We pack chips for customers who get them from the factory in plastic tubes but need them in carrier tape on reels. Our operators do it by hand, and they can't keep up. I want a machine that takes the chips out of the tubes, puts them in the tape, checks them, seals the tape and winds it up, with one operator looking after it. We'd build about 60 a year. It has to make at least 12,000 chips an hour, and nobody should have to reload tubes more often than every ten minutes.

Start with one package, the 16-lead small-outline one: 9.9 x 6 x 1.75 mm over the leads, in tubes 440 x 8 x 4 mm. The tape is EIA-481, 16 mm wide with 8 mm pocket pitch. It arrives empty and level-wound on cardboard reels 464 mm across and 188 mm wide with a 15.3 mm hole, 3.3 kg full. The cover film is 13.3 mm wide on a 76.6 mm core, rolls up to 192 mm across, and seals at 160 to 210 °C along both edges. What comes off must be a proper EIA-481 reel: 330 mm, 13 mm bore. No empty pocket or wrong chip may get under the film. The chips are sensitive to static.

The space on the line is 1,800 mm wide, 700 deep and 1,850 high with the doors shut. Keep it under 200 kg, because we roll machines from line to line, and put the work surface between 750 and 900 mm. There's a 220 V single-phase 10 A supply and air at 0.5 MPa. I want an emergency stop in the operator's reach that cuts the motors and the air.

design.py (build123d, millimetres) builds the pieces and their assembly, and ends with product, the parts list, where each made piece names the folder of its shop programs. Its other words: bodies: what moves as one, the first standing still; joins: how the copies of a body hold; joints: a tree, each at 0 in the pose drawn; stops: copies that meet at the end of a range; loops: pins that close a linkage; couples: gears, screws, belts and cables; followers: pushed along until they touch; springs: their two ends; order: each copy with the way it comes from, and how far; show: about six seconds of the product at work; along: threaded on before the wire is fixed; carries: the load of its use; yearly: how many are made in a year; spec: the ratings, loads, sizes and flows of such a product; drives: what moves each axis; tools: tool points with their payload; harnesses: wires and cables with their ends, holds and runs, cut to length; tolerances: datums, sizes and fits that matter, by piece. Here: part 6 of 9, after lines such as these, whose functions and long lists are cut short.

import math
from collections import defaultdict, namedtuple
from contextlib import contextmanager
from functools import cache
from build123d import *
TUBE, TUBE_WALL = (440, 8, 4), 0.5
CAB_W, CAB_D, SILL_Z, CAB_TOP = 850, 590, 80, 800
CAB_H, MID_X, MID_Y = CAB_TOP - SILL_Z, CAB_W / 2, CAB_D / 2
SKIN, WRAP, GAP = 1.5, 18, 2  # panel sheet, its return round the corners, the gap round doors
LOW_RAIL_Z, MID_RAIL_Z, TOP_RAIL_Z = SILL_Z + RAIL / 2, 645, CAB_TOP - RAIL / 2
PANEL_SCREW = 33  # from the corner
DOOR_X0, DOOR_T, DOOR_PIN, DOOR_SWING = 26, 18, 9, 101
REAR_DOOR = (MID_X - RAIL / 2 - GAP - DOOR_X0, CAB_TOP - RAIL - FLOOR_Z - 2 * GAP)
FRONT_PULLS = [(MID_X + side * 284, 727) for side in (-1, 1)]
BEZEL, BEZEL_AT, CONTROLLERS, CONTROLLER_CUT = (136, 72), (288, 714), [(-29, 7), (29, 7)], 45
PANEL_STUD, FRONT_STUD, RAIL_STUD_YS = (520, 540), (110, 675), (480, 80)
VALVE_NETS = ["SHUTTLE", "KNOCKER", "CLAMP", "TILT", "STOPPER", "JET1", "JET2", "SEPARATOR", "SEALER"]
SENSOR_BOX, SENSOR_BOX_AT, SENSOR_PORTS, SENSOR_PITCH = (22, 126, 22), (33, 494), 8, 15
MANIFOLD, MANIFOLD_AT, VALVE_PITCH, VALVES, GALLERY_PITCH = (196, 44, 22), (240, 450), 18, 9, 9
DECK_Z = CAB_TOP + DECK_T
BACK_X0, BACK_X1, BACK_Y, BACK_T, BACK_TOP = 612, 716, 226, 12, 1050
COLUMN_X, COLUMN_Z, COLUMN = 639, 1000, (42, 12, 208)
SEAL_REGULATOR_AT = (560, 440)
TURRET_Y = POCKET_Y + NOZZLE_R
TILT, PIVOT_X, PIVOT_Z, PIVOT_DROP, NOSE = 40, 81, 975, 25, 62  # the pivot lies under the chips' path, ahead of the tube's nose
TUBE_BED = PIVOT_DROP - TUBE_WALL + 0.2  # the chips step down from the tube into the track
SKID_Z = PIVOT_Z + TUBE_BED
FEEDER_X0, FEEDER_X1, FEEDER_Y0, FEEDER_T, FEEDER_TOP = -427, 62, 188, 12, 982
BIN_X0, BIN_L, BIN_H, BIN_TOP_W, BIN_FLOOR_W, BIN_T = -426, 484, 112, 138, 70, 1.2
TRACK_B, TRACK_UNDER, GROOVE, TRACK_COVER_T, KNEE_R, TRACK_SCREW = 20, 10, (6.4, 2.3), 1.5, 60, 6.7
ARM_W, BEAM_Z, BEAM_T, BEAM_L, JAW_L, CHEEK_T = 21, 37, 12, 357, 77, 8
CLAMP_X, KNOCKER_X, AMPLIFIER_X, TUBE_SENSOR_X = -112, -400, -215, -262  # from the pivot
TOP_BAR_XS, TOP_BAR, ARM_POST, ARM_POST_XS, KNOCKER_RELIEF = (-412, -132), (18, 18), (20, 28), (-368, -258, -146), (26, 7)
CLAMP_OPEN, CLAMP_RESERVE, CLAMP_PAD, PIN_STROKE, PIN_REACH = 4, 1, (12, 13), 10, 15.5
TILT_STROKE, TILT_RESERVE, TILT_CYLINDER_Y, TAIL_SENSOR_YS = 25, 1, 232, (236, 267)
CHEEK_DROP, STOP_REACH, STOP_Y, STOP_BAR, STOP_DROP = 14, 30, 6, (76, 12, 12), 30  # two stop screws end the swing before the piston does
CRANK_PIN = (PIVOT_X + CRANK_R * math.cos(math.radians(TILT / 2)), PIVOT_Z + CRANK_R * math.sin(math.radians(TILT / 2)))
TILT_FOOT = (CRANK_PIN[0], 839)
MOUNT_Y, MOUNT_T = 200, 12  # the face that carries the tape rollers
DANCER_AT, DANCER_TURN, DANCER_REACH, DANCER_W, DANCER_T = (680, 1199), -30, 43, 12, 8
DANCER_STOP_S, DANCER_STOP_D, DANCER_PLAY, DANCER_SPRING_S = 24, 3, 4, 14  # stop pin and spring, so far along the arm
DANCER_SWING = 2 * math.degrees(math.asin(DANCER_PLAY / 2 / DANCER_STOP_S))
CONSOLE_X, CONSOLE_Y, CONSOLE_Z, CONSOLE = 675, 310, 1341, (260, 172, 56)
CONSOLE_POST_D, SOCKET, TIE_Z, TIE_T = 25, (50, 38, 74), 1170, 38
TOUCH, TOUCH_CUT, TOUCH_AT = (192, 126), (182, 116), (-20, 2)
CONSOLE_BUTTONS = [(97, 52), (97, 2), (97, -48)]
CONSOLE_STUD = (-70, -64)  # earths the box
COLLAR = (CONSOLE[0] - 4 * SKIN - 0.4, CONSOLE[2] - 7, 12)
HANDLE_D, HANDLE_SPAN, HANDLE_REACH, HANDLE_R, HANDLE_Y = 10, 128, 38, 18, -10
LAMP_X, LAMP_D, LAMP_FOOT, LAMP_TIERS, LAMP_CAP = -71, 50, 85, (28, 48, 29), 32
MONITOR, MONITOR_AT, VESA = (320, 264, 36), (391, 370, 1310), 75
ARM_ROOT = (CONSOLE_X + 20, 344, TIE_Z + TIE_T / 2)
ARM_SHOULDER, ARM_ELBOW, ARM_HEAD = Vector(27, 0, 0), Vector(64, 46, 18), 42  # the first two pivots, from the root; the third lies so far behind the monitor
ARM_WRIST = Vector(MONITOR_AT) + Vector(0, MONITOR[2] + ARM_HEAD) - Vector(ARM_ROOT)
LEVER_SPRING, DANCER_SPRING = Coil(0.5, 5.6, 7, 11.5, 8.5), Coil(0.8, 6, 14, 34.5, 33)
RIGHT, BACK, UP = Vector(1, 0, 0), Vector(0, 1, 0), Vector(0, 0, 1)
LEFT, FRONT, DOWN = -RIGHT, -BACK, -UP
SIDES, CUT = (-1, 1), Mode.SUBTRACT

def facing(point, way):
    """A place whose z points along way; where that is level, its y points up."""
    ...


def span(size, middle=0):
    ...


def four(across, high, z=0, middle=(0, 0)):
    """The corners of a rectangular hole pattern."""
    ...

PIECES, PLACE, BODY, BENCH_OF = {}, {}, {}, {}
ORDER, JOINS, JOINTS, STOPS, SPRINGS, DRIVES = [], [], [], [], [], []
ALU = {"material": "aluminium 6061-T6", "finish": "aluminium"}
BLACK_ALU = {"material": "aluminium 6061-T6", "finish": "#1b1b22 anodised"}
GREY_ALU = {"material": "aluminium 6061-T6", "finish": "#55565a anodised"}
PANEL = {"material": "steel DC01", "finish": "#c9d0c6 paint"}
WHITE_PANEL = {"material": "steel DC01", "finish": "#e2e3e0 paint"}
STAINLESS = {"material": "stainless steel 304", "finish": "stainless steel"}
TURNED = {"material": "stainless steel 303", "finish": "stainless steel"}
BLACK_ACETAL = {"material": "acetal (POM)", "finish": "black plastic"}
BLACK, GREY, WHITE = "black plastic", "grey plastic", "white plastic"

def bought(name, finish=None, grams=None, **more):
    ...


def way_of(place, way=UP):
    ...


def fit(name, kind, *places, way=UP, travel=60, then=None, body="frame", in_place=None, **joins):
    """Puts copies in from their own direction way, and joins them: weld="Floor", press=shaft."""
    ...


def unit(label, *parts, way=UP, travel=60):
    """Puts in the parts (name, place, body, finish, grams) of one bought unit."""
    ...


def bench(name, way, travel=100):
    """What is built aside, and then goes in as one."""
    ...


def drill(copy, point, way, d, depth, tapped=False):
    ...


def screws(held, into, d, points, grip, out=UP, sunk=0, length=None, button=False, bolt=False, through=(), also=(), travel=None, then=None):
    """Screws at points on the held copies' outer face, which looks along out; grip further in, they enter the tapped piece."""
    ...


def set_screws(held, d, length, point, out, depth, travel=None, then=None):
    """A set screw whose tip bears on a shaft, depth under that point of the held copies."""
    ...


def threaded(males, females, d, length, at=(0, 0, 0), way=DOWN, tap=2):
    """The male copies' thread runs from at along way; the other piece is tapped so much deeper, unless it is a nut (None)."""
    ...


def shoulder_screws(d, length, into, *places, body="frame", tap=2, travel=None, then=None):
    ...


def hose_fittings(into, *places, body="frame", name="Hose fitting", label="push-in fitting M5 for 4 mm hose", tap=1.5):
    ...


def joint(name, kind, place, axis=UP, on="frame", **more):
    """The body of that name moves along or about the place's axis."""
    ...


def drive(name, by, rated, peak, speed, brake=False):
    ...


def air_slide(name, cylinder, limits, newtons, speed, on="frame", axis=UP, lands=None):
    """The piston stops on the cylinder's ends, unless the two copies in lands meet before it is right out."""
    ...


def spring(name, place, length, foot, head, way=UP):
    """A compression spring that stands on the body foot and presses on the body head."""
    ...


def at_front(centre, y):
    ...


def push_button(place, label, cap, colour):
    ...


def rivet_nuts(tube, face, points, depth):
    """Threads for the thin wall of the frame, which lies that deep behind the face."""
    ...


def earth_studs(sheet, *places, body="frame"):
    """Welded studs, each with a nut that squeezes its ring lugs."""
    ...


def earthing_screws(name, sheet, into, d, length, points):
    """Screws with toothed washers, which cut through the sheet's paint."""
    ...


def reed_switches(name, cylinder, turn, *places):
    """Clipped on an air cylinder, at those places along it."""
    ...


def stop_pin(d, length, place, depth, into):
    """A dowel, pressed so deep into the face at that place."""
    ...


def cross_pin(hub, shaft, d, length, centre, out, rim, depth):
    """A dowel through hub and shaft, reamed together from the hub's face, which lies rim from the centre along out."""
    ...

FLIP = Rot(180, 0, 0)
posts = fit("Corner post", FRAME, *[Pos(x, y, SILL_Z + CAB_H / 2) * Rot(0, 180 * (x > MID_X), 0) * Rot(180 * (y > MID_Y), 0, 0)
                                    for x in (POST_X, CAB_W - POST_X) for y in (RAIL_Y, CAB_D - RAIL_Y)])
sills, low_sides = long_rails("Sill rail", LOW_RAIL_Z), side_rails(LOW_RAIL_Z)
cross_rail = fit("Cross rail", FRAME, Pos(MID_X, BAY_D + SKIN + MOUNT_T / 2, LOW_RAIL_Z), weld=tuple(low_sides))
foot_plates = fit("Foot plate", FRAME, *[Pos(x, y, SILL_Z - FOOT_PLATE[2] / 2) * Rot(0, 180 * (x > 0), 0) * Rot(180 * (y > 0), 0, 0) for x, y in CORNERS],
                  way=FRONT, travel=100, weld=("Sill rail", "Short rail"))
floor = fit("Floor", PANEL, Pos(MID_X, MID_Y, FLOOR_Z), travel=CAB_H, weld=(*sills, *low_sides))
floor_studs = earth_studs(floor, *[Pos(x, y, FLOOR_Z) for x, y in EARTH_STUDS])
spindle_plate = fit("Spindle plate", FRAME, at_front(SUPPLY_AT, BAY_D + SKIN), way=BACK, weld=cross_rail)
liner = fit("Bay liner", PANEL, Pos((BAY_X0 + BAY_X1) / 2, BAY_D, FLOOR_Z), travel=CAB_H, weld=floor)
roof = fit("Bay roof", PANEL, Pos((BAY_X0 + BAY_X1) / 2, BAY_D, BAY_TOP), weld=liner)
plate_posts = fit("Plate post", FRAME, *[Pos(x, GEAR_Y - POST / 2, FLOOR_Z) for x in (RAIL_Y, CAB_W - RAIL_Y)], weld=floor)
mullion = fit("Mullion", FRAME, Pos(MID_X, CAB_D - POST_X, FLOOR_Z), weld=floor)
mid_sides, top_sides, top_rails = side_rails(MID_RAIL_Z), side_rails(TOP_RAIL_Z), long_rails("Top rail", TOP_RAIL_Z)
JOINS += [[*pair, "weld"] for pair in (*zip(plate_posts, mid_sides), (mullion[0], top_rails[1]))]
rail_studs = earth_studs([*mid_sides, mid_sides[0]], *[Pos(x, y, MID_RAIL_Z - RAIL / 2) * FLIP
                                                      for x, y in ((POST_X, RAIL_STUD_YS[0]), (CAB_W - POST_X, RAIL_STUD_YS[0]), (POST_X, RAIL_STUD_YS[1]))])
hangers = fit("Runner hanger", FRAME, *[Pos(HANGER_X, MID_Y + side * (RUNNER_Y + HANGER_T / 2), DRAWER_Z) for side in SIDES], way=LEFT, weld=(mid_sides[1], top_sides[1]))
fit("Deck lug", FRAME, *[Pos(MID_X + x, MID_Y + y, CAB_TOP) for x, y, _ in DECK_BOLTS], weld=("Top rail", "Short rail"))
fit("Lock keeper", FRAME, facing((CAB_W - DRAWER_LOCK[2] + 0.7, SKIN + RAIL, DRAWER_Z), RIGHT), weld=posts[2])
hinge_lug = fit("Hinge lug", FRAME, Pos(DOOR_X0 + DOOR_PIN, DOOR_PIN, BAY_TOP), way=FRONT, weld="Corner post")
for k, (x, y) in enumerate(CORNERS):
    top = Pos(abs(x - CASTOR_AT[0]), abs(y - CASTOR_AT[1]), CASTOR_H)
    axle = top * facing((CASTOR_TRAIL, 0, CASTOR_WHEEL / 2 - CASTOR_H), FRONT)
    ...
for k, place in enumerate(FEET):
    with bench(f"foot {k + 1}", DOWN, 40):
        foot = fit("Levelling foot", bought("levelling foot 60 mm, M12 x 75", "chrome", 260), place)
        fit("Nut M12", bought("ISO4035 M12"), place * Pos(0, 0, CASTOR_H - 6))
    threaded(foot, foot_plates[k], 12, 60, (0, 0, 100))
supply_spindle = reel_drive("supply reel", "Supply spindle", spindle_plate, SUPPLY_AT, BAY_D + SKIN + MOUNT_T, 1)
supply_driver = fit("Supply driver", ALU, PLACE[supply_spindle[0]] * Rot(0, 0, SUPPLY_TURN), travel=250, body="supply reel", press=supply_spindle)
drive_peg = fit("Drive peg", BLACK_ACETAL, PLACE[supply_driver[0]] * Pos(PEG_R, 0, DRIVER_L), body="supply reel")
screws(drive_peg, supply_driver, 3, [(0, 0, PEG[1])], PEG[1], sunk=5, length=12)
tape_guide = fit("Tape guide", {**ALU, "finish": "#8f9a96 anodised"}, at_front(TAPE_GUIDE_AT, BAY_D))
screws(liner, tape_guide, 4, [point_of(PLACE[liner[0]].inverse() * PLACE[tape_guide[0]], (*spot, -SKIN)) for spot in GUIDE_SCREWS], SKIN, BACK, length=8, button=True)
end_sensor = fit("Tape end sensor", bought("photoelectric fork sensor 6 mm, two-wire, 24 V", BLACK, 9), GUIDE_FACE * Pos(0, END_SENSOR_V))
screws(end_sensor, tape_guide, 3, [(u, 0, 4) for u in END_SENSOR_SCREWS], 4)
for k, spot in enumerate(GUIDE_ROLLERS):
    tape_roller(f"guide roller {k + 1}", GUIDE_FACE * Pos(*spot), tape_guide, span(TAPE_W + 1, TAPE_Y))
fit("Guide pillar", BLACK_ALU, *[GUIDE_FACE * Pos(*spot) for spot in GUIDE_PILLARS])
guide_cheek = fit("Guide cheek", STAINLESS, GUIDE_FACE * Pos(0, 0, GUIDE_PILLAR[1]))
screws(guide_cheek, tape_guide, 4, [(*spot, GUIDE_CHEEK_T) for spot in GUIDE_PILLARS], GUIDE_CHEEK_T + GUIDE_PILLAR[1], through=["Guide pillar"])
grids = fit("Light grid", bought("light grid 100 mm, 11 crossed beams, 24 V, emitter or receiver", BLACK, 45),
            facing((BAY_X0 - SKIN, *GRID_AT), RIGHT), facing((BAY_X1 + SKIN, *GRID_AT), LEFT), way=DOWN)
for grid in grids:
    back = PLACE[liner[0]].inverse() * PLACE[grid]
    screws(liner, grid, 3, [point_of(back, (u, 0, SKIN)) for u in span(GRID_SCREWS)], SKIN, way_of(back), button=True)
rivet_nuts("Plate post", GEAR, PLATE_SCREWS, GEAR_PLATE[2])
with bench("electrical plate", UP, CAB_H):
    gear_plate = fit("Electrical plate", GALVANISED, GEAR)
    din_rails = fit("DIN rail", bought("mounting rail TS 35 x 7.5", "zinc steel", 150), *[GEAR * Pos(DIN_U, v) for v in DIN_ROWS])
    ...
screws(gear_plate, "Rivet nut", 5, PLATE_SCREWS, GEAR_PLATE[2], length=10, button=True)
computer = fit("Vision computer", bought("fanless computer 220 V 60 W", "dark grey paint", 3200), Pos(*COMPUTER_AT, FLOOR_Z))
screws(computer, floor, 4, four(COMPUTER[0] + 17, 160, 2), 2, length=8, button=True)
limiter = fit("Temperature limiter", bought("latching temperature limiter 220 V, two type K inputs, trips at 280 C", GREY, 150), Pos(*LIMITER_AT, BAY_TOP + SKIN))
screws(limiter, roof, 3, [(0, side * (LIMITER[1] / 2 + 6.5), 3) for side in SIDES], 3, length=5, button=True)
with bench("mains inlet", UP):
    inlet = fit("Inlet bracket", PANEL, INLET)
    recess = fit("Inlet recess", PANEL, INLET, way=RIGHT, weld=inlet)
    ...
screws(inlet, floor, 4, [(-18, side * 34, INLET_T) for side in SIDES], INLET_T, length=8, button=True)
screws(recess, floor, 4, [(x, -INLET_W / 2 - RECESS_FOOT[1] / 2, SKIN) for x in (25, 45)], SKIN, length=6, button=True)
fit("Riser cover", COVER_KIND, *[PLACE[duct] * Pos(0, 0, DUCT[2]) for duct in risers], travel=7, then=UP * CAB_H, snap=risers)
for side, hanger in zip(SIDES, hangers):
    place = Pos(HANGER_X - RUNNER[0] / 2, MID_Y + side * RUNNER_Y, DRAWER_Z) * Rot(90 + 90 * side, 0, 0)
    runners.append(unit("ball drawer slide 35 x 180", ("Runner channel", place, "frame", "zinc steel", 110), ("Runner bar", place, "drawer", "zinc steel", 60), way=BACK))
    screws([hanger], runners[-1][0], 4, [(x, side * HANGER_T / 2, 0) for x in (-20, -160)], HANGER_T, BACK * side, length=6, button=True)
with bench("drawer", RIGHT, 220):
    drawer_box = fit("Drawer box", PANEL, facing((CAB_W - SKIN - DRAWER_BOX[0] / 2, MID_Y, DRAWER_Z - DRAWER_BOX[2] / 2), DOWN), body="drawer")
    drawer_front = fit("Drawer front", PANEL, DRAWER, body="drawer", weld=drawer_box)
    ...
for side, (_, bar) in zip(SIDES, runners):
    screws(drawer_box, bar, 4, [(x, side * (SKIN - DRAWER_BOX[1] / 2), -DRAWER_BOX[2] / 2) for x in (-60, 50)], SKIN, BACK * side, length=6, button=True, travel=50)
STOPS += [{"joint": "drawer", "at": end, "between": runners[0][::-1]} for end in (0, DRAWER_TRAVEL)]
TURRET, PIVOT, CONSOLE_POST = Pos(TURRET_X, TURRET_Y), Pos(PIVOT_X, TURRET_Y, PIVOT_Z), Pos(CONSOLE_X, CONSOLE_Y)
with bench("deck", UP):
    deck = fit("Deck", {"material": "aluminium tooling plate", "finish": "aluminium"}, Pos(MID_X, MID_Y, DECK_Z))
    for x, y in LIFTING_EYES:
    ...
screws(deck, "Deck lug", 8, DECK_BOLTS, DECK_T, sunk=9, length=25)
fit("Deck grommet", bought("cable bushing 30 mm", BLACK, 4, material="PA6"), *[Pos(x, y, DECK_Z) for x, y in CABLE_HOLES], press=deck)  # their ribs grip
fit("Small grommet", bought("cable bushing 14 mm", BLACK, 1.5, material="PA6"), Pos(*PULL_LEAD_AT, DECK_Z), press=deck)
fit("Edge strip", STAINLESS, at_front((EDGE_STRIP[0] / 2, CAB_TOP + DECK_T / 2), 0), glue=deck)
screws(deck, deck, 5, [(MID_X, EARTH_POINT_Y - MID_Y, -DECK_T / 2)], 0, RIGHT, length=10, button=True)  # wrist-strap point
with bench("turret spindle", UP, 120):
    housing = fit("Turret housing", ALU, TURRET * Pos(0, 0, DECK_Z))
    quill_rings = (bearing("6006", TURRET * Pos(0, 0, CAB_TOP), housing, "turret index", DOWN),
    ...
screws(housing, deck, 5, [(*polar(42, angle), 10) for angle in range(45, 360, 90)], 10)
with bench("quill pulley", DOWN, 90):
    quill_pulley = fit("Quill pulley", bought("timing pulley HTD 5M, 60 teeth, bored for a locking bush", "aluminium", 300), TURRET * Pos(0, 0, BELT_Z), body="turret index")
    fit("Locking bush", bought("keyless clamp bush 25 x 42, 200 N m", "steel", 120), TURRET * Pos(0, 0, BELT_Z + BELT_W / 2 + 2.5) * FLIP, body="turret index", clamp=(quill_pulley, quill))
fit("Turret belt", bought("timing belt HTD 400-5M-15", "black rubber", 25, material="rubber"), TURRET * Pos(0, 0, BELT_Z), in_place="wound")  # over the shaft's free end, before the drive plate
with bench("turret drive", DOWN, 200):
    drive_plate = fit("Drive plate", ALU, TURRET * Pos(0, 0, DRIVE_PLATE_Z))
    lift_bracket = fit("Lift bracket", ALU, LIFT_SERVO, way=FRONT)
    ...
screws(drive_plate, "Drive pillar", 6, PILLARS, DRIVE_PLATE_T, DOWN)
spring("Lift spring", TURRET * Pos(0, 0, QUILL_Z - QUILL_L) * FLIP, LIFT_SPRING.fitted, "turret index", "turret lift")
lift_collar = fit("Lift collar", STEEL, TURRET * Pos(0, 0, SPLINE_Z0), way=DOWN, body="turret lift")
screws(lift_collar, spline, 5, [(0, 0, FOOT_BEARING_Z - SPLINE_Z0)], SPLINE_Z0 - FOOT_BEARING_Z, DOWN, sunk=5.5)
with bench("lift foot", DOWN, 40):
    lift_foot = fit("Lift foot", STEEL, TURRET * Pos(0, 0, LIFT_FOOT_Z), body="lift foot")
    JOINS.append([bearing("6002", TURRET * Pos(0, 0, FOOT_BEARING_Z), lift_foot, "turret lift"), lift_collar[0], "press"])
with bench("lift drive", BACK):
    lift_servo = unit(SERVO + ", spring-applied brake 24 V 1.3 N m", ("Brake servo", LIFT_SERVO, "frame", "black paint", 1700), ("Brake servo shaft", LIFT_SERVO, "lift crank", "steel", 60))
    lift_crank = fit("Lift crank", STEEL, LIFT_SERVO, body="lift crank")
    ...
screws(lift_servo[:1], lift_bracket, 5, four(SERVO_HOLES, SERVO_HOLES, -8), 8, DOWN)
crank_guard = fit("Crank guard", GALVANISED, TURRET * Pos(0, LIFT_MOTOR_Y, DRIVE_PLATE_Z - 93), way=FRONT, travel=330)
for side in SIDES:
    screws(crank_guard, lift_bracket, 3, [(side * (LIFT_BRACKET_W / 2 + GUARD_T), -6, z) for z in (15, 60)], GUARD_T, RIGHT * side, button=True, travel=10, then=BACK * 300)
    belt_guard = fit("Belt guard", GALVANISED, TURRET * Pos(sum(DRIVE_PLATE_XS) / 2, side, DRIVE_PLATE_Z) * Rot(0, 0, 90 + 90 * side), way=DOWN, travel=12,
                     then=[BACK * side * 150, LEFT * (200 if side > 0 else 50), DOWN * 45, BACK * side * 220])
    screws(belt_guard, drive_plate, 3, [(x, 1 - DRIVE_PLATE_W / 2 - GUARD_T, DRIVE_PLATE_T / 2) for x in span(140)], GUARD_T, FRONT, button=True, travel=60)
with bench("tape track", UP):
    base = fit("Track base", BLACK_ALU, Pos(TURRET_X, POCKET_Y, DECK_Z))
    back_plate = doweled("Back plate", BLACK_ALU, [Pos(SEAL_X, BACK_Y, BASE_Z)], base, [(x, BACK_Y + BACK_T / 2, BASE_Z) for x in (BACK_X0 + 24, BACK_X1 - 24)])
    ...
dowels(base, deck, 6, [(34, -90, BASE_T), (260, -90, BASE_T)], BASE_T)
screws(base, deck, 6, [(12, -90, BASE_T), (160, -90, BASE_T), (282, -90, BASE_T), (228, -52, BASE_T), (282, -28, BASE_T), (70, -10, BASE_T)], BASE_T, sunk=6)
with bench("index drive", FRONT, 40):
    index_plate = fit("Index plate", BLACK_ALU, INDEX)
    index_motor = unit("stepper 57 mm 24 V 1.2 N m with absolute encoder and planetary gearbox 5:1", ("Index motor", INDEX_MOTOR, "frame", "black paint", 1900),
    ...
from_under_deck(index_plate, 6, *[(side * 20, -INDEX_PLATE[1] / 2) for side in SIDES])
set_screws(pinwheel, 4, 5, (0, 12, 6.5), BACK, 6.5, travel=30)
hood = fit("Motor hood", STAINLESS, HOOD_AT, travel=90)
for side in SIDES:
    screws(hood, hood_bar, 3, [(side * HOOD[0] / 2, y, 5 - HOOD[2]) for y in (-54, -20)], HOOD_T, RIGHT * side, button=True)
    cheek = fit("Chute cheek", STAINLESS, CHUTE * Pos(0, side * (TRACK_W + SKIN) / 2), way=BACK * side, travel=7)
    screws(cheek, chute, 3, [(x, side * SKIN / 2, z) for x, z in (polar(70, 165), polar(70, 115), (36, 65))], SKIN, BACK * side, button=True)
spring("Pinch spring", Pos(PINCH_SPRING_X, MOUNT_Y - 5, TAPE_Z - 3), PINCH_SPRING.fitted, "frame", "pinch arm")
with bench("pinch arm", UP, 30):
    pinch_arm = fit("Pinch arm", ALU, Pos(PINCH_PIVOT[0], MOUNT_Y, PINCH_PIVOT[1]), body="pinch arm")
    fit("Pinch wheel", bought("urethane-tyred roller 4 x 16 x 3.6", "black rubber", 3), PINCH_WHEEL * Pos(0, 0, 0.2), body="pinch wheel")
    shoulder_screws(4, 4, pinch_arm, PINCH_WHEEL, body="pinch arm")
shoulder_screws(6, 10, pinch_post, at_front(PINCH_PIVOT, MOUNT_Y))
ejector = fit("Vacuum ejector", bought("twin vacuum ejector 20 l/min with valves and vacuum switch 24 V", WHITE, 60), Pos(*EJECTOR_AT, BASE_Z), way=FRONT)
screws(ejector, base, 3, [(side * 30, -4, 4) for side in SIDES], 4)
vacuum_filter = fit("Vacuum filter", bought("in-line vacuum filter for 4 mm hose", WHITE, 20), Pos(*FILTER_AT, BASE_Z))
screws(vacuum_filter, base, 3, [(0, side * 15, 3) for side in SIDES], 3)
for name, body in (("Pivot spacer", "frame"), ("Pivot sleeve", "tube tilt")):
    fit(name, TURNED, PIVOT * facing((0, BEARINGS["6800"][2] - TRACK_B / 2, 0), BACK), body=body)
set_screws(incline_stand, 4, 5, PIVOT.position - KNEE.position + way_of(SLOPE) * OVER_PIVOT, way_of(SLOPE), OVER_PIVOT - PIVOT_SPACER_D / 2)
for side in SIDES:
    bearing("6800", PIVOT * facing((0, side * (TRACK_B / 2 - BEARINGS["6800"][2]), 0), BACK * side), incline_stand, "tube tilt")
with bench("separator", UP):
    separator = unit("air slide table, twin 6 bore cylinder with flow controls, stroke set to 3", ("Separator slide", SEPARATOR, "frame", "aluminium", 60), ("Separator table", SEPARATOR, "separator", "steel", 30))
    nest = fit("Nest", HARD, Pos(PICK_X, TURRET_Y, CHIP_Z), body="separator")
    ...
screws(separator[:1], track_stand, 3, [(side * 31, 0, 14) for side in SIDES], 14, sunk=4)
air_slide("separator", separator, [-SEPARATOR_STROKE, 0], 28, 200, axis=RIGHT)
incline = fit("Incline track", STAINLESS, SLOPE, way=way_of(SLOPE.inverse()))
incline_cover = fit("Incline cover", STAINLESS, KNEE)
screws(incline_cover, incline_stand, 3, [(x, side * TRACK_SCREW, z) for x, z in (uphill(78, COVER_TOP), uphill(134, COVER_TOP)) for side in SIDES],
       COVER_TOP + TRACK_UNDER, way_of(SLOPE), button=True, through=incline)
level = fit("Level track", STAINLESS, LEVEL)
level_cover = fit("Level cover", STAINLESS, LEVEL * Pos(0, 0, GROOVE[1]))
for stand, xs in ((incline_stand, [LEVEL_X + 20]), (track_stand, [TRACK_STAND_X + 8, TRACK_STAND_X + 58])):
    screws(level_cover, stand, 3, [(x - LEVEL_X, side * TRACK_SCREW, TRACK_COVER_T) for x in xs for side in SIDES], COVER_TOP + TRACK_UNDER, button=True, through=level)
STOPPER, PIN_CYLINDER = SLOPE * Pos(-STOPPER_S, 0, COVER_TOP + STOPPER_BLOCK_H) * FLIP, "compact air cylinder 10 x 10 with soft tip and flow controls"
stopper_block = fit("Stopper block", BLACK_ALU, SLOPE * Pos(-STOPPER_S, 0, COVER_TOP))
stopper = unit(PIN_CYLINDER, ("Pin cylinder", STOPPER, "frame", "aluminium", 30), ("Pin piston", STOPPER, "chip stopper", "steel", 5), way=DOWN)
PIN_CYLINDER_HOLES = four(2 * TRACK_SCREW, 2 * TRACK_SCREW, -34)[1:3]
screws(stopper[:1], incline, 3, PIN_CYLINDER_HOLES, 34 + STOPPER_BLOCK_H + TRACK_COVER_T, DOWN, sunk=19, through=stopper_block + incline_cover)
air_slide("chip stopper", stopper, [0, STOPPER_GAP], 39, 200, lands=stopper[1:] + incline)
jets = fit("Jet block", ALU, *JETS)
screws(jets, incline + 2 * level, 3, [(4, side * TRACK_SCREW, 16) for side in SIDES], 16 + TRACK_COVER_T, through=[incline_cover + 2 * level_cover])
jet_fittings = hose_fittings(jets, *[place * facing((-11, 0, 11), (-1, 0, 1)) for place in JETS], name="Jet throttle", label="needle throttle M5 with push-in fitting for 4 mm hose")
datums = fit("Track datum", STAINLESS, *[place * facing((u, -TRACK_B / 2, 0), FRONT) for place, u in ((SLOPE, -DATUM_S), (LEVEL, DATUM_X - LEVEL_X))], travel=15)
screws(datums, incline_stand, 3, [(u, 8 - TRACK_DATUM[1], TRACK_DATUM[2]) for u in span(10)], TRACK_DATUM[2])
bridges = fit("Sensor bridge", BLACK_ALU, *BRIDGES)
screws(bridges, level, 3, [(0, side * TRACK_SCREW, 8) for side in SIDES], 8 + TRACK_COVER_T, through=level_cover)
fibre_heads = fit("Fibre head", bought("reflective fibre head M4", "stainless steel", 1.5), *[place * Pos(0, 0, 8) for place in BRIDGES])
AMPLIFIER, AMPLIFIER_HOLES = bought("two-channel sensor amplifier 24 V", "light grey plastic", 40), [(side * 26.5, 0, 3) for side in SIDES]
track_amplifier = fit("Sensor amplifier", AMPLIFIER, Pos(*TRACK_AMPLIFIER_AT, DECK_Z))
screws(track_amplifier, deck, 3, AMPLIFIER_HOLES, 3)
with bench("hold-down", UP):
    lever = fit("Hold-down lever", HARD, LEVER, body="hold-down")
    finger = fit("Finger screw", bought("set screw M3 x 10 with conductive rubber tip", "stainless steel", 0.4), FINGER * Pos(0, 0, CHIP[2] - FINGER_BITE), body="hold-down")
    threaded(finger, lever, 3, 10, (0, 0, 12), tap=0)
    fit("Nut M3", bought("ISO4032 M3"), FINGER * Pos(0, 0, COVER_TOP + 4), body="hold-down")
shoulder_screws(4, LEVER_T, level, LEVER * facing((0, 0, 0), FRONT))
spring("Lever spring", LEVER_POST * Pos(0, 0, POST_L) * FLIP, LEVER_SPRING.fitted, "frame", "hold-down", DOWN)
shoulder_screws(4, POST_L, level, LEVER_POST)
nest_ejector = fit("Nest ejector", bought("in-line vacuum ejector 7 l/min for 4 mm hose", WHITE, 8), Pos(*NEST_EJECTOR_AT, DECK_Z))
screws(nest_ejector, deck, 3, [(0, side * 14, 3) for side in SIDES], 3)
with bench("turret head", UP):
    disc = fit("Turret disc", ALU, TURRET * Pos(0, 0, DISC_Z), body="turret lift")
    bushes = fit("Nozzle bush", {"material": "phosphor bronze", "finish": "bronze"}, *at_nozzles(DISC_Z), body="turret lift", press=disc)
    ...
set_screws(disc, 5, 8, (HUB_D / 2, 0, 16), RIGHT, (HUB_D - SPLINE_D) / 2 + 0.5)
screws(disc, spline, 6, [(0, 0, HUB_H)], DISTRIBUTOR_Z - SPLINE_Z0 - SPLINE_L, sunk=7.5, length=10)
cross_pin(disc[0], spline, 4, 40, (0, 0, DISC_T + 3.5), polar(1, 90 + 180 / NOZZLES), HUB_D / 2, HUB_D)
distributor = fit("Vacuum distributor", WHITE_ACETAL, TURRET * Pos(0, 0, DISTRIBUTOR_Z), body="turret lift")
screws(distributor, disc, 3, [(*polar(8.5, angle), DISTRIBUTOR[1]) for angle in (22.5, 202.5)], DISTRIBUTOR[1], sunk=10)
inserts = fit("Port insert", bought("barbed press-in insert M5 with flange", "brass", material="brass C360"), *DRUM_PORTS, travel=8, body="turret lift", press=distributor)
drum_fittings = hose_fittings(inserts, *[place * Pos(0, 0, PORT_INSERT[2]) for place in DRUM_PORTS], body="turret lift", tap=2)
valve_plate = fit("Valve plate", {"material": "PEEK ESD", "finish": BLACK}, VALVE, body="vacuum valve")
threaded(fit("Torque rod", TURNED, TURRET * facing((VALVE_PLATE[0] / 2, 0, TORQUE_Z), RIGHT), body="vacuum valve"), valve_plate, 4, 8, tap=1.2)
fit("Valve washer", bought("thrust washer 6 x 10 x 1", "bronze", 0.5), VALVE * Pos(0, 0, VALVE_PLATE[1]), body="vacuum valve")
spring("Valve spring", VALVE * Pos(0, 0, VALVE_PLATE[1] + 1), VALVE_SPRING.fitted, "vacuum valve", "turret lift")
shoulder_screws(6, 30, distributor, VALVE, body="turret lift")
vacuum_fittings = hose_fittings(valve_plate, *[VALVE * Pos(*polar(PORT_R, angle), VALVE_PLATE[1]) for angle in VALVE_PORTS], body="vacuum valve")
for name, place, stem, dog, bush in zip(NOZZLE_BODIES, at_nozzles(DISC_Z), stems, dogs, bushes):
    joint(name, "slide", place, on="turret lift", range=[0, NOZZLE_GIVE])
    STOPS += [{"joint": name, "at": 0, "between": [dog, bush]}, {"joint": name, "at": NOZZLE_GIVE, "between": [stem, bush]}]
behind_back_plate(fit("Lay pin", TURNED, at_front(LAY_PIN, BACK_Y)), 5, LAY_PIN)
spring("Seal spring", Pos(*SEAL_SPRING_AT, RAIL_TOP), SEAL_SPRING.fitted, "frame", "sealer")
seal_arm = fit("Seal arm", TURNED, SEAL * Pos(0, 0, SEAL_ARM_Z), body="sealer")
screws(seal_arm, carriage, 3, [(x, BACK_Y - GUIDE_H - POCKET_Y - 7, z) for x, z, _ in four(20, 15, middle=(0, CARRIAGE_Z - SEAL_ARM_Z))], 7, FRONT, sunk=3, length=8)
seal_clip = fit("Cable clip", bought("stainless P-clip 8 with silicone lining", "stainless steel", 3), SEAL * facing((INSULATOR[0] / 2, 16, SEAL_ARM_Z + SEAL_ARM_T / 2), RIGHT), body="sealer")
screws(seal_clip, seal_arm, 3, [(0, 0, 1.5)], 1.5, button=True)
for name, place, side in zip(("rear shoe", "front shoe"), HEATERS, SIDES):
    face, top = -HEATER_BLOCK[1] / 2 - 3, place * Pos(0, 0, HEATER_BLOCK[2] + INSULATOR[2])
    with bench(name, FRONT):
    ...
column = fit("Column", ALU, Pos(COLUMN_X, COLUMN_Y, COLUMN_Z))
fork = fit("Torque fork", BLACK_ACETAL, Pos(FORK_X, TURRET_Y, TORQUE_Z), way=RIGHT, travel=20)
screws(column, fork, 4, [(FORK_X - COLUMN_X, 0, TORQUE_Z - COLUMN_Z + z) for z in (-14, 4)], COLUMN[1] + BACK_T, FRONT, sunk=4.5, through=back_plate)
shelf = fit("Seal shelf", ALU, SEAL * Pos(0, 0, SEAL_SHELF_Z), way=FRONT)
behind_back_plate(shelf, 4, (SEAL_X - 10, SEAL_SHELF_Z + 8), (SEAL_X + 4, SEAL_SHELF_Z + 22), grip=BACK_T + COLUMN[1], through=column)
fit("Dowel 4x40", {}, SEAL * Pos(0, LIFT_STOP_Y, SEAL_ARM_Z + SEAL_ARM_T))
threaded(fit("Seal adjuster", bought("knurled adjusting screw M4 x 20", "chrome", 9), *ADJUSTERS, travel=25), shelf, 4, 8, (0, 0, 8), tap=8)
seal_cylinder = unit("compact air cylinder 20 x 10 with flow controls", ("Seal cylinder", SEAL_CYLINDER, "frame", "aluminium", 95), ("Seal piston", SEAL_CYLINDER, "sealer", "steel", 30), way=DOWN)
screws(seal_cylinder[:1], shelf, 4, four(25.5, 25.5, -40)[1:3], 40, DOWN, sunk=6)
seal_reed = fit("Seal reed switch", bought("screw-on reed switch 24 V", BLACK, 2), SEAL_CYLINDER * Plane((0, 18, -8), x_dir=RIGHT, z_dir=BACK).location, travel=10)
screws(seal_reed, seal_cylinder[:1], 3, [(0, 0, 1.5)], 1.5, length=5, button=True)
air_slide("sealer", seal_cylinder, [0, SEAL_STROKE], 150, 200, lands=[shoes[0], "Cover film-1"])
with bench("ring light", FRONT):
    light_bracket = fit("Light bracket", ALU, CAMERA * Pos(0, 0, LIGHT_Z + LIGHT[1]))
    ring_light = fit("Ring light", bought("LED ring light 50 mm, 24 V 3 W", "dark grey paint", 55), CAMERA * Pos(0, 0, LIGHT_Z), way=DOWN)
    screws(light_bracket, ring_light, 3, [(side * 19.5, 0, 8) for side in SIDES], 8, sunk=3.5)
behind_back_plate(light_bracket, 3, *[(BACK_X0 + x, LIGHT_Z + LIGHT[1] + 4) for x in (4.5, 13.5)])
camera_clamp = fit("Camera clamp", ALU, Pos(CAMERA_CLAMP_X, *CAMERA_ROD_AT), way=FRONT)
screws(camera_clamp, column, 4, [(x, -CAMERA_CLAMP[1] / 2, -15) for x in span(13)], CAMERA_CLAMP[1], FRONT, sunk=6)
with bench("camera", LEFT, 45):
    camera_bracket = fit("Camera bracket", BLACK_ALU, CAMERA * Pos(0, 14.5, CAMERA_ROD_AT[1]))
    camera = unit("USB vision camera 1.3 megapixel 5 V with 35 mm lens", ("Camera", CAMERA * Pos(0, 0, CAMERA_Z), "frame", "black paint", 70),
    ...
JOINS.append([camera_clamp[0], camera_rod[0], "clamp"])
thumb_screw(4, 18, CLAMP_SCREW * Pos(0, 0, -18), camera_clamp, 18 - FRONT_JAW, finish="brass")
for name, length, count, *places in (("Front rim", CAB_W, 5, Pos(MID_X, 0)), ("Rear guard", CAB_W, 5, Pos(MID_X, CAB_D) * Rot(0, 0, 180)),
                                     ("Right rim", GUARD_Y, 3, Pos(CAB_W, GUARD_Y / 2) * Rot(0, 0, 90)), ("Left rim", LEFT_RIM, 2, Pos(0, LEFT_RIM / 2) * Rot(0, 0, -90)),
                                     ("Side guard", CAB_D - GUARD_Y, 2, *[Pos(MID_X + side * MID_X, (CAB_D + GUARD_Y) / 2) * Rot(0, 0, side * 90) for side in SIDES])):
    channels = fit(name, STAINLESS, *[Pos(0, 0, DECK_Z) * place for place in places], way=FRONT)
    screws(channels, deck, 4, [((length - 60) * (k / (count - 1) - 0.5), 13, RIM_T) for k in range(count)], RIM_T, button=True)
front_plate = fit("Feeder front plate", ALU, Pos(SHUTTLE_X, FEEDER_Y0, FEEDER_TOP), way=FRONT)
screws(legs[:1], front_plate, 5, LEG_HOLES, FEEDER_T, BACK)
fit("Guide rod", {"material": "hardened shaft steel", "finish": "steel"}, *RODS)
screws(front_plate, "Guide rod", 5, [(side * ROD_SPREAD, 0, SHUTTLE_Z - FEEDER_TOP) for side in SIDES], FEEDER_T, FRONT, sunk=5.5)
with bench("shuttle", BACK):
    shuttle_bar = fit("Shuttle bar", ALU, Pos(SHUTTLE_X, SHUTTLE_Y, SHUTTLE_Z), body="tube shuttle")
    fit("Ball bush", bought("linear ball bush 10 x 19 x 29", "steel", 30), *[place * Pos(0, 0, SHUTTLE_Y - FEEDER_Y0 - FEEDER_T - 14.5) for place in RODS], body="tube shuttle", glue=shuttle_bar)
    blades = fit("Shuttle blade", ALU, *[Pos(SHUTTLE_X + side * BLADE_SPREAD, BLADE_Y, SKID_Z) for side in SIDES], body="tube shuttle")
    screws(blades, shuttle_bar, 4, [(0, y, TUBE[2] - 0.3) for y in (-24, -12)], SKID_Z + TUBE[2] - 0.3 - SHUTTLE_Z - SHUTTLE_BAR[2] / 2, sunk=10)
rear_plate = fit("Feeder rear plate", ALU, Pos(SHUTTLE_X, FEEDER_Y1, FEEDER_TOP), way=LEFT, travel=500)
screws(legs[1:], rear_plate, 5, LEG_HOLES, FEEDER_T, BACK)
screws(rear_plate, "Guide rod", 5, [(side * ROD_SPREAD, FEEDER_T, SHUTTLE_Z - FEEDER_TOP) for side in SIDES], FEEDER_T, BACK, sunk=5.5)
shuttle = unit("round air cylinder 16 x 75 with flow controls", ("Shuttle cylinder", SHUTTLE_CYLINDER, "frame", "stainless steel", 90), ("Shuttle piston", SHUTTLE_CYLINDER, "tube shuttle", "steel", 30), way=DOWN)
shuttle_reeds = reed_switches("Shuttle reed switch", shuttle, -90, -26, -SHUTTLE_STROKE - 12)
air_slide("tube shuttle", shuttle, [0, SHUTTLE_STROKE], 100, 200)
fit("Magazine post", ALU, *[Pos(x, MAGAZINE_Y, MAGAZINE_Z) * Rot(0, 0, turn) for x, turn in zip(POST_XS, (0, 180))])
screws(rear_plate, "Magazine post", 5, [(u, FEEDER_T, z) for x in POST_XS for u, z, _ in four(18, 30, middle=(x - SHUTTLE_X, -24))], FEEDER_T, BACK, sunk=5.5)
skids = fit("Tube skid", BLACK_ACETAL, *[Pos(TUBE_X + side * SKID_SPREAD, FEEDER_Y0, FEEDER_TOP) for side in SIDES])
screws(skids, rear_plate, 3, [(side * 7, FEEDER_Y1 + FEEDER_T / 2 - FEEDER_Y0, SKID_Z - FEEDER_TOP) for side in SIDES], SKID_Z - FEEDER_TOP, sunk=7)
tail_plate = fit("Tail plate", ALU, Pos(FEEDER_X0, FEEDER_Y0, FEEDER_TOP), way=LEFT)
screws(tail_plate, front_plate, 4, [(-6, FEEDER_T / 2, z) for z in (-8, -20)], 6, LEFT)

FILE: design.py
FLAT_SENSOR, SENSOR_HOLES = bought("flat photoelectric sensor 24 V", BLACK, 8), [(side * 4, -8, 4.5) for side in SIDES]
screws(fit("Flat sensor", FLAT_SENSOR, *[facing((FEEDER_X0, y, SKID_Z + 1), RIGHT) for y in TAIL_SENSOR_YS]), tail_plate, 2.5, SENSOR_HOLES, 4.5, sunk=2.5)
BIN = Pos(BIN_X0, FEEDER_Y0, DECK_Z)
with bench("bin", FRONT, 15):
    tube_bin = fit("Tube bin", STAINLESS, BIN)
    fit("Bin end", STAINLESS, BIN * Pos(-BIN_T / 2, 0), BIN * Pos(BIN_L + BIN_T / 2, 0), travel=120, weld=tube_bin)
screws(tube_bin, front_plate, 3, [(x, -BIN_T, BIN_H - 8) for x in (30, BIN_L - 30)], BIN_T, FRONT, button=True)
screws(tube_bin, deck, 4, [(BIN_L - 25, y, BIN_T) for y in (-20, -50)], BIN_T, button=True)

# ---- Tilt arm
ARM_TOP = BEAM_Z + BEAM_T
CLAMP, KNOCKER = PIVOT * Pos(CLAMP_X, 0, ARM_TOP) * FLIP, PIVOT * Pos(KNOCKER_X, 0, ARM_TOP) * FLIP * Rot(0, 0, 90)
fit("Shim", bought("shim ring 10 x 13 x 0.5", "steel", 0.2), *[PIVOT * facing((0, side * TRACK_B / 2, 0), BACK * side) for side in SIDES], travel=10, body="tube tilt")
with bench("tilt arm", UP, 120):
    beam = fit("Tilt beam", ALU, PIVOT, body="tube tilt")
    cheeks = fit("Tilt cheek", ALU, *[PIVOT * Pos(0, side * (ARM_W + CHEEK_T) / 2) for side in SIDES], body="tube tilt", way=DOWN)
    clamp = unit("free-mount air cylinder 16 x 5 with flow controls", ("Clamp cylinder", CLAMP, "tube tilt", "aluminium", 70), ("Clamp piston", CLAMP, "tube clamp", "steel", 12), way=DOWN)
    screws(clamp[:1], beam, 3, [(side * 12.5, -side * 5, -52) for side in SIDES], 52, DOWN, sunk=18)
    pad = fit("Clamp pad", BLACK_ACETAL, Pos(PIVOT_X + CLAMP_X, TURRET_Y, SKID_Z + TUBE[2]), way=DOWN, body="tube clamp")
    threaded(clamp[1:], pad, 4, 8, (0, 0, ARM_TOP - TUBE_BED - TUBE[2] - CLAMP_PAD[1]), UP, tap=1)
    jaw = fit("Tube jaw", ALU, PIVOT, way=DOWN, body="tube tilt")
    for side, cheek in zip(SIDES, cheeks):
        for bar, z in ((beam, BEAM_Z + BEAM_T / 2), (jaw, 17.5)):
            screws([cheek], bar, 4, [(x, side * CHEEK_T / 2, z) for x in (-72, -90)], CHEEK_T, BACK * side, length=14, button=True)
    knocker = unit(PIN_CYLINDER, ("Pin cylinder", KNOCKER, "tube tilt"), ("Pin piston", KNOCKER, "knocker"), way=DOWN)
    screws(knocker[:1], beam, 3, PIN_CYLINDER_HOLES, 34, DOWN, sunk=19)
    amplifier = fit("Sensor amplifier", AMPLIFIER, PIVOT * Pos(AMPLIFIER_X, 0, ARM_TOP), body="tube tilt")
    screws(amplifier, beam, 3, AMPLIFIER_HOLES, 3)
    tube_sensor = fit("Flat sensor", FLAT_SENSOR, PIVOT * Pos(TUBE_SENSOR_X, 0, BEAM_Z) * Rot(0, 0, 90) * FLIP, body="tube tilt")  # looks down on the tube
    screws(tube_sensor, beam, 2.5, SENSOR_HOLES, 4.5, sunk=2.5)
    fit("Arm post", GREY_ALU, *[PIVOT * Pos(x, 0, ARM_TOP) for x in ARM_POST_XS], body="tube tilt")
    top_bar, stack = fit("Top bar", ALU, PIVOT, body="tube tilt"), ARM_POST[1] + TOP_BAR[1]
    screws(top_bar, beam, 4, [(x, 0, ARM_TOP + stack) for x in ARM_POST_XS], stack, sunk=8)
EYE_Y = TILT_CYLINDER_Y + 4
tilt_shaft, = fit("Tilt shaft", TURNED, facing((PIVOT_X, EYE_Y, PIVOT_Z), BACK), travel=70, body="tube tilt")
for cheek in cheeks:
    cross_pin(cheek, tilt_shaft, 3, 24, (0, 0, 0), DOWN, CHEEK_DROP, 2 * CHEEK_DROP)
tilt_crank = fit("Tilt crank", ALU, Pos(PIVOT_X, EYE_Y + 5, PIVOT_Z) * Rot(0, -TILT / 2, 0), way=FRONT, travel=14, body="tube tilt")
cross_pin(tilt_crank[0], tilt_shaft, 3, 24, (0, 0, 0), way_of(Rot(0, TILT / 2, 0), DOWN), 13, 28)
with bench("tilt stops", BACK, 40):  # one levels the jaw with the skids, the other lines the tube up with the incline
    stop_bar = fit("Tilt stop bar", ALU, PIVOT * Pos(0, TRACK_B / 2, -STOP_DROP))
    STOP_MOUTHS = [PLACE[stop_bar[0]] * Pos(side * STOP_REACH, STOP_Y, -STOP_BAR[2] / 2) * FLIP for side in SIDES]
    for place in STOP_MOUTHS:
        drill(stop_bar[0], place.position, UP, 5, STOP_BAR[2], tapped=True)
    fit("Nut M5", bought("ISO4032 M5"), *STOP_MOUTHS)
    stop_screws = fit("Bolt M5x30", bought("ISO4017 M5x30"), *[place * Pos(0, 0, 30 + CHEEK_DROP - STOP_DROP - STOP_BAR[2] / 2) for place in STOP_MOUTHS])
screws(stop_bar, incline_stand, 5, [(x, STOP_BAR[1], 0) for x in (-8, 18)], STOP_BAR[1], BACK)
with bench("tilt cylinder", RIGHT, 60):
    cylinder_foot = fit("Cylinder foot", ALU, Pos(TILT_FOOT[0], EYE_Y, DECK_Z))
    tilt_cylinder = unit("round air cylinder 20 x 25 with eyes and flow controls", ("Tilt cylinder", Pos(TILT_FOOT[0], TILT_CYLINDER_Y, TILT_FOOT[1]), "tilt barrel", "stainless steel", 150),
                         ("Tilt piston", Pos(CRANK_PIN[0], TILT_CYLINDER_Y, CRANK_PIN[1]), "tilt rod", "steel", 50), way=FRONT)
    fit("Eye bush", bought("plain bush 8 x 10", "bronze", 2), *[at_front(eye, EYE_Y - 0.1) for eye in (TILT_FOOT, CRANK_PIN)], body=["tilt barrel", "tilt rod"], press=tilt_cylinder)
    shoulder_screws(8, 8, cylinder_foot, at_front(TILT_FOOT, EYE_Y))
screws(cylinder_foot, deck, 5, [(side * 19, 7, 8) for side in SIDES], 8, travel=45, then=BACK * 12)
shoulder_screws(8, 8, tilt_crank, at_front(CRANK_PIN, EYE_Y), body="tube tilt")
tilt_reeds = reed_switches("Tilt reed switch", tilt_cylinder, 180, 39, 61)
joint("tube tilt", "hinge", PIVOT, BACK, range=[0, TILT])
joint("tilt barrel", "hinge", PLACE[tilt_cylinder[0]], BACK)
joint("tilt rod", "slide", PLACE[tilt_cylinder[1]], on="tilt barrel", range=[2 * TILT_RESERVE - TILT_STROKE, 0])
STOPS += [{"joint": "tube tilt", "at": end, "between": [cheeks[1], screw]} for end, screw in zip((0, TILT), stop_screws)]
drive("tube tilt", tilt_cylinder, 4, 4, 60)
air_slide("tube clamp", clamp, [-CLAMP_OPEN, CLAMP_RESERVE], 100, 100, on="tube tilt")
air_slide("knocker", knocker, [0, PIN_STROKE], 39, 200, on="tube tilt")

# ---- Valves
MANIFOLD_TOP = Pos(*MANIFOLD_AT, DECK_Z + MANIFOLD[2])
manifold = fit("Valve manifold", ALU, Pos(*MANIFOLD_AT, DECK_Z))
screws(manifold, deck, 4, four(MANIFOLD[0] - 12, 33, MANIFOLD[2]), MANIFOLD[2])
valves = fit("Solenoid valve", bought("solenoid valve 5/2, M5, 24 V 2.5 W", "light grey plastic", 70), *[MANIFOLD_TOP * Pos((k - (VALVES - 1) / 2) * VALVE_PITCH, 0) for k in range(VALVES)])
screws(valves, manifold, 3, [(0, side * 17, 20) for side in SIDES], 20)
VALVE_OUTLETS = [(0, y, 32) for y in span(14)]
jet_valve = valves[VALVE_NETS.index("JET1")]
LOCKED_VALVES = [valves[VALVE_NETS.index(net)] for net in ("CLAMP", "TILT")]  # clamp and arm stay as they are when the air is dumped
checks = fit("Check block", bought("plug-in double pilot check valve for 4 mm hose", GREY, 18), *[PLACE[valve] * Pos(0, 0, VALVE_OUTLETS[0][2]) for valve in LOCKED_VALVES], travel=15, press=LOCKED_VALVES)
fit("Port plug", bought("push-in plug 4 mm", WHITE, 0.3, material="acetal (POM)"), PLACE[jet_valve] * Pos(*VALVE_OUTLETS[1]), travel=15, press=jet_valve)
jet_fork, = fit("Y piece", bought("plug-in Y for 4 mm hose", WHITE, 3, material="acetal (POM)"), PLACE[jet_valve] * Pos(*VALVE_OUTLETS[0]), travel=15, press=jet_valve)
FEED, ONWARD = [MANIFOLD_TOP * facing((side * MANIFOLD[0] / 2, 0, -MANIFOLD[2] / 2), RIGHT * side) for side in SIDES]
manifold_fittings = hose_fittings(manifold, FEED, name="Feed fitting", label="round push-in fitting M5 for 6 mm hose") + hose_fittings(manifold, ONWARD)
EXHAUSTS = [MANIFOLD_TOP * facing((side * MANIFOLD[0] / 2, y, -MANIFOLD[2] / 2), RIGHT * side) for side in SIDES for y in span(2 * GALLERY_PITCH)]
threaded(fit("Silencer", bought("sintered silencer M5", "bronze", 2), *EXHAUSTS, travel=8), manifold, 5, 3.5, tap=1.5)
seal_regulator = fit("Seal regulator", bought("miniature regulator with gauge and return valve, 0.05 to 0.5 MPa", GREY, 55), Pos(*SEAL_REGULATOR_AT, DECK_Z))
screws(seal_regulator, deck, 3, [(side * 17.5, 17, 3) for side in SIDES], 3)
sensor_box = fit("Sensor box", bought("sensor distribution box, 8 ports M8", BLACK, 90), Pos(*SENSOR_BOX_AT, DECK_Z))
screws(sensor_box, deck, 4, [(0, side * (SENSOR_BOX[1] / 2 + 6.5), 3) for side in SIDES], 3)

# ---- Console
console_post = fit("Console post", STAINLESS, CONSOLE_POST * Pos(0, 0, DECK_Z + 10), travel=80)
for z, half in ((26, SOCKET[0] / 2), (60, 20)):
    set_screws(socket, 6, 6, (0, half, z), BACK, half - CONSOLE_POST_D / 2)
tie_bar = fit("Tie bar", ALU, CONSOLE_POST * Pos(0, 0, TIE_Z), travel=120)
set_screws(tie_bar, 6, 6, (20, 0, TIE_T / 2), RIGHT, 20 - CONSOLE_POST_D / 2)
DANCER = at_front(DANCER_AT, MOUNT_Y + DANCER_T) * Rot(0, 0, DANCER_TURN)

DANCER_SEAT = DANCER * Pos(DANCER_SPRING_S, 1 - DANCER_W / 2 - DANCER_SPRING.fitted, DANCER_T / 2)
with bench("film dancer", FRONT):
    roller_plate = fit("Roller plate", ALU, at_front(DANCER_AT, MOUNT_Y))
    dancer_stop = stop_pin(DANCER_STOP_D, 8, DANCER * Pos(DANCER_STOP_S, 0), 4.5, roller_plate)
    film_switch = fit("Film switch", bought("inductive switch 8 x 26, end-sensing, range 4 mm, two-wire, 24 V", BLACK, 6), DANCER * Pos(33, -13))
    screws(film_switch, roller_plate, 3, [(0, v, DANCER_T) for v in (-12, -21)], DANCER_T, length=12)
    screws(fit("Dancer seat", BLACK_ALU, DANCER_SEAT), roller_plate, 3, [(side * 9.5, -0.5, DANCER_T / 2 + 1) for side in SIDES], DANCER_T + 1, sunk=3.5)
    spring("Dancer spring", DANCER_SEAT * facing((0, 0, 0), BACK), DANCER_SPRING.fitted, "frame", "film dancer")
    dancer_arm = fit("Dancer arm", ALU, DANCER, body="film dancer")
    shoulder_screws(6, DANCER_T, roller_plate, DANCER)
joint("film dancer", "hinge", DANCER, DOWN, range=[0, DANCER_SWING])
STOPS += [{"joint": "film dancer", "at": end, "between": dancer_arm + dancer_stop} for end in (0, DANCER_SWING)]
screws(roller_plate, tie_bar, 5, [(COLUMN_X + 10 - DANCER_AT[0], z - DANCER_AT[1], 0) for z in span(18, TIE_Z + TIE_T / 2)], BACK_Y - MOUNT_Y, through=column)
with bench("monitor", BACK):
    MONITOR_FACE = facing(MONITOR_AT, FRONT)
    monitor = unit("monitor 15 inch, 220 V 15 W, VESA 75", ("Monitor", MONITOR_FACE, "monitor pan", BLACK, 1500), ("Monitor screen", MONITOR_FACE, "monitor pan", "#f4f1e6 plastic", 400))
    monitor_arm = unit("two-link monitor arm with three friction torque hinges, VESA 75, 6 kg", *[(name, Pos(*ARM_ROOT), body, "black paint", grams) for name, body, grams in (
        ("Arm base", "frame", 160), ("Short link", "monitor shoulder", 170), ("Long link", "monitor elbow", 480), ("Monitor arm", "monitor pan", 140))], way=BACK)
    x, y, z = ARM_WRIST + FRONT * (ARM_HEAD - 3)
    screws(monitor_arm[3:], monitor[0], 4, [(u, y, v) for u, v, _ in four(VESA, VESA, middle=(x, z))], 3, BACK)
screws(tie_bar, monitor_arm[0], 6, [(-32, y, TIE_T / 2) for y in span(28, ARM_ROOT[1] - CONSOLE_Y)], 52, LEFT, sunk=36)
for inner, outer, pivot, limits in zip(monitor_arm, monitor_arm[1:], (ARM_SHOULDER, ARM_ELBOW, ARM_WRIST), ([-45, 8], [-45, 6], [-10, 5])):
    joint(BODY[outer], "hinge", Pos(*ARM_ROOT) * Pos(pivot), on=BODY[inner], range=limits, holds_by=[outer, inner])
CONSOLE_FACE = at_front((CONSOLE_X, CONSOLE_Z), CONSOLE_Y - CONSOLE[2] / 2)
HALF_W, HALF_H, HALF_D = (size / 2 for size in CONSOLE)
with bench("console", UP):
    console = fit("Console box", WHITE_PANEL, CONSOLE_FACE)
    console_stud, = earth_studs(console, CONSOLE_FACE * Pos(*CONSOLE_STUD, -SKIN) * FLIP)
    collar = fit("Console collar", ALU, CONSOLE_POST * Pos(0, 0, CONSOLE_Z - HALF_H + SKIN), way=BACK)
    screws(console, collar, 4, [(u, -HALF_H, w - HALF_D) for u, w, _ in four(180, 32)], SKIN, FRONT, button=True)
    for side in SIDES:
        handle = fit("Console handle", {"material": "mild steel S235", "finish": "black paint"}, facing((CONSOLE_X + side * HALF_W, CONSOLE_Y + HANDLE_Y, CONSOLE_Z), RIGHT * side))
        screws(console, handle, 5, [(side * (HALF_W - SKIN), v, -HALF_D - HANDLE_Y) for v in span(HANDLE_SPAN)], SKIN, LEFT * side, button=True)
    LAMP = CONSOLE_POST * Pos(LAMP_X, 0, CONSOLE_Z + HALF_H)
    lamp = unit("tower lamp 50 mm, three tiers with buzzer, 24 V 5 W", ("Lamp foot", LAMP, "frame", WHITE, 120),
                *[(name, LAMP * Pos(0, 0, LAMP_FOOT + sum(LAMP_TIERS[:k])), "frame", colour, 35)
                  for k, (name, colour) in enumerate((("Green tier", "#6fd67a plastic"), ("Amber tier", "#fbf6df plastic"), ("Red tier", "#d9434a plastic"), ("Lamp cap", WHITE)))])
    screws(console, lamp[0], 3, [(LAMP_X + u, HALF_H - SKIN, w - HALF_D) for u, w, _ in four(22, 22)], SKIN, FRONT, length=5, button=True)
    TOUCH_FACE = CONSOLE_FACE * Pos(*TOUCH_AT)
    touch = unit("touch panel 7 inch, 24 V 6 W", ("Touch panel", TOUCH_FACE, "frame", "#3f434a plastic", 500), ("Touch screen", TOUCH_FACE, "frame", "#cfe6f7 plastic", 60))
    JOINS += [[touch[0], console[0], "snap"], [*touch, "glue"]]
    for spot, button in zip(CONSOLE_BUTTONS, (("emergency stop 22 mm, two break contacts", "Stop mushroom", "#dd5560 plastic"),
                                              ("green push button 22 mm", "Green button", "#18a273 plastic"), ("amber push button 22 mm", "Amber button", "#e3a92c plastic"))):
        push_button(CONSOLE_FACE * Pos(*spot), *button)
set_screws(collar, 6, 6, (0, COLLAR[1] / 2, 8), BACK, (COLLAR[1] - CONSOLE_POST_D) / 2, travel=30)

# ---- Panels and doors
WIRING_STEP = len(ORDER)  # the machine is wired while its frame stands open
console_lid = fit("Console lid", WHITE_PANEL, facing((CONSOLE_X, CONSOLE_Y + HALF_D, CONSOLE_Z), BACK), travel=18)
for side in SIDES:
    low, high = [(side * HALF_W, v, 8.5 - CONSOLE[2]) for v in span(CONSOLE[1] - 18)]
    screws(console, collar, 3, [low], HALF_W - COLLAR[0] / 2, RIGHT * side, button=True, through=console_lid)
    screws(console, console_lid, 3, [high], SKIN, RIGHT * side, length=5, button=True)
FRONT_FACE, REAR_FACE = facing((0, 0, SILL_Z), FRONT), facing((CAB_W, CAB_D, SILL_Z), BACK)
RIGHT_FACE, LEFT_FACE = facing((CAB_W, 0, SILL_Z), RIGHT), facing((0, CAB_D, SILL_Z), LEFT)
RAIL_SCREWS = {rail: [(x, z - SILL_Z, 0) for x in (PANEL_SCREW, CAB_W - PANEL_SCREW)] for rail, z in (("Sill rail", LOW_RAIL_Z), ("Top rail", TOP_RAIL_Z))}
SIDE_SCREWS = four(CAB_D - 2 * PANEL_SCREW, TOP_RAIL_Z - LOW_RAIL_Z, middle=(MID_Y, CAB_H / 2))
for long_face, side_face in ((FRONT_FACE, RIGHT_FACE), (REAR_FACE, LEFT_FACE)):
    rivet_nuts("Corner post", side_face, SIDE_SCREWS, SKIN)
    for rail, points in RAIL_SCREWS.items():
        rivet_nuts(rail, long_face, points, SKIN)
with bench("front panel", FRONT):
    front_panel = fit("Front panel", PANEL, FRONT_FACE)
    front_stud, = earth_studs(front_panel, at_front(FRONT_STUD, SKIN) * FLIP)
    fit("Recessed pull", PULL_KIND, *[at_front(spot, 0) for spot in FRONT_PULLS], snap=front_panel)
    bezel = fit("Controller bezel", {"material": "steel DC01", "finish": "#5c7268 paint"}, at_front(BEZEL_AT, -SKIN))
    earthing_screws("Bezel washer", bezel, front_panel, 3, 5, four(BEZEL[0] - 10, BEZEL[1] - 10))
    for place in [at_front(BEZEL_AT, -SKIN) * Pos(*spot) for spot in CONTROLLERS]:
        case, _ = unit("temperature controller 48 x 48, 220 V, type K, with alarm relay", ("Temperature controller", place, "frame", BLACK, 140), ("Controller display", place, "frame", "#e8384f plastic", 5))
        JOINS.append([case, bezel[0], "snap"])
rear_panel = fit("Rear panel", PANEL, REAR_FACE)
for panels, points in zip((front_panel + rear_panel, front_panel), RAIL_SCREWS.values()):
    screws(panels, "Rivet nut", 5, points, SKIN, button=True)
earthing_screws("Earth washer", rear_panel, "Rivet nut", 5, 10, RAIL_SCREWS["Top rail"])
REAR_DOOR_X, door_studs = MID_X - DOOR_X0 - REAR_DOOR[0] / 2, []
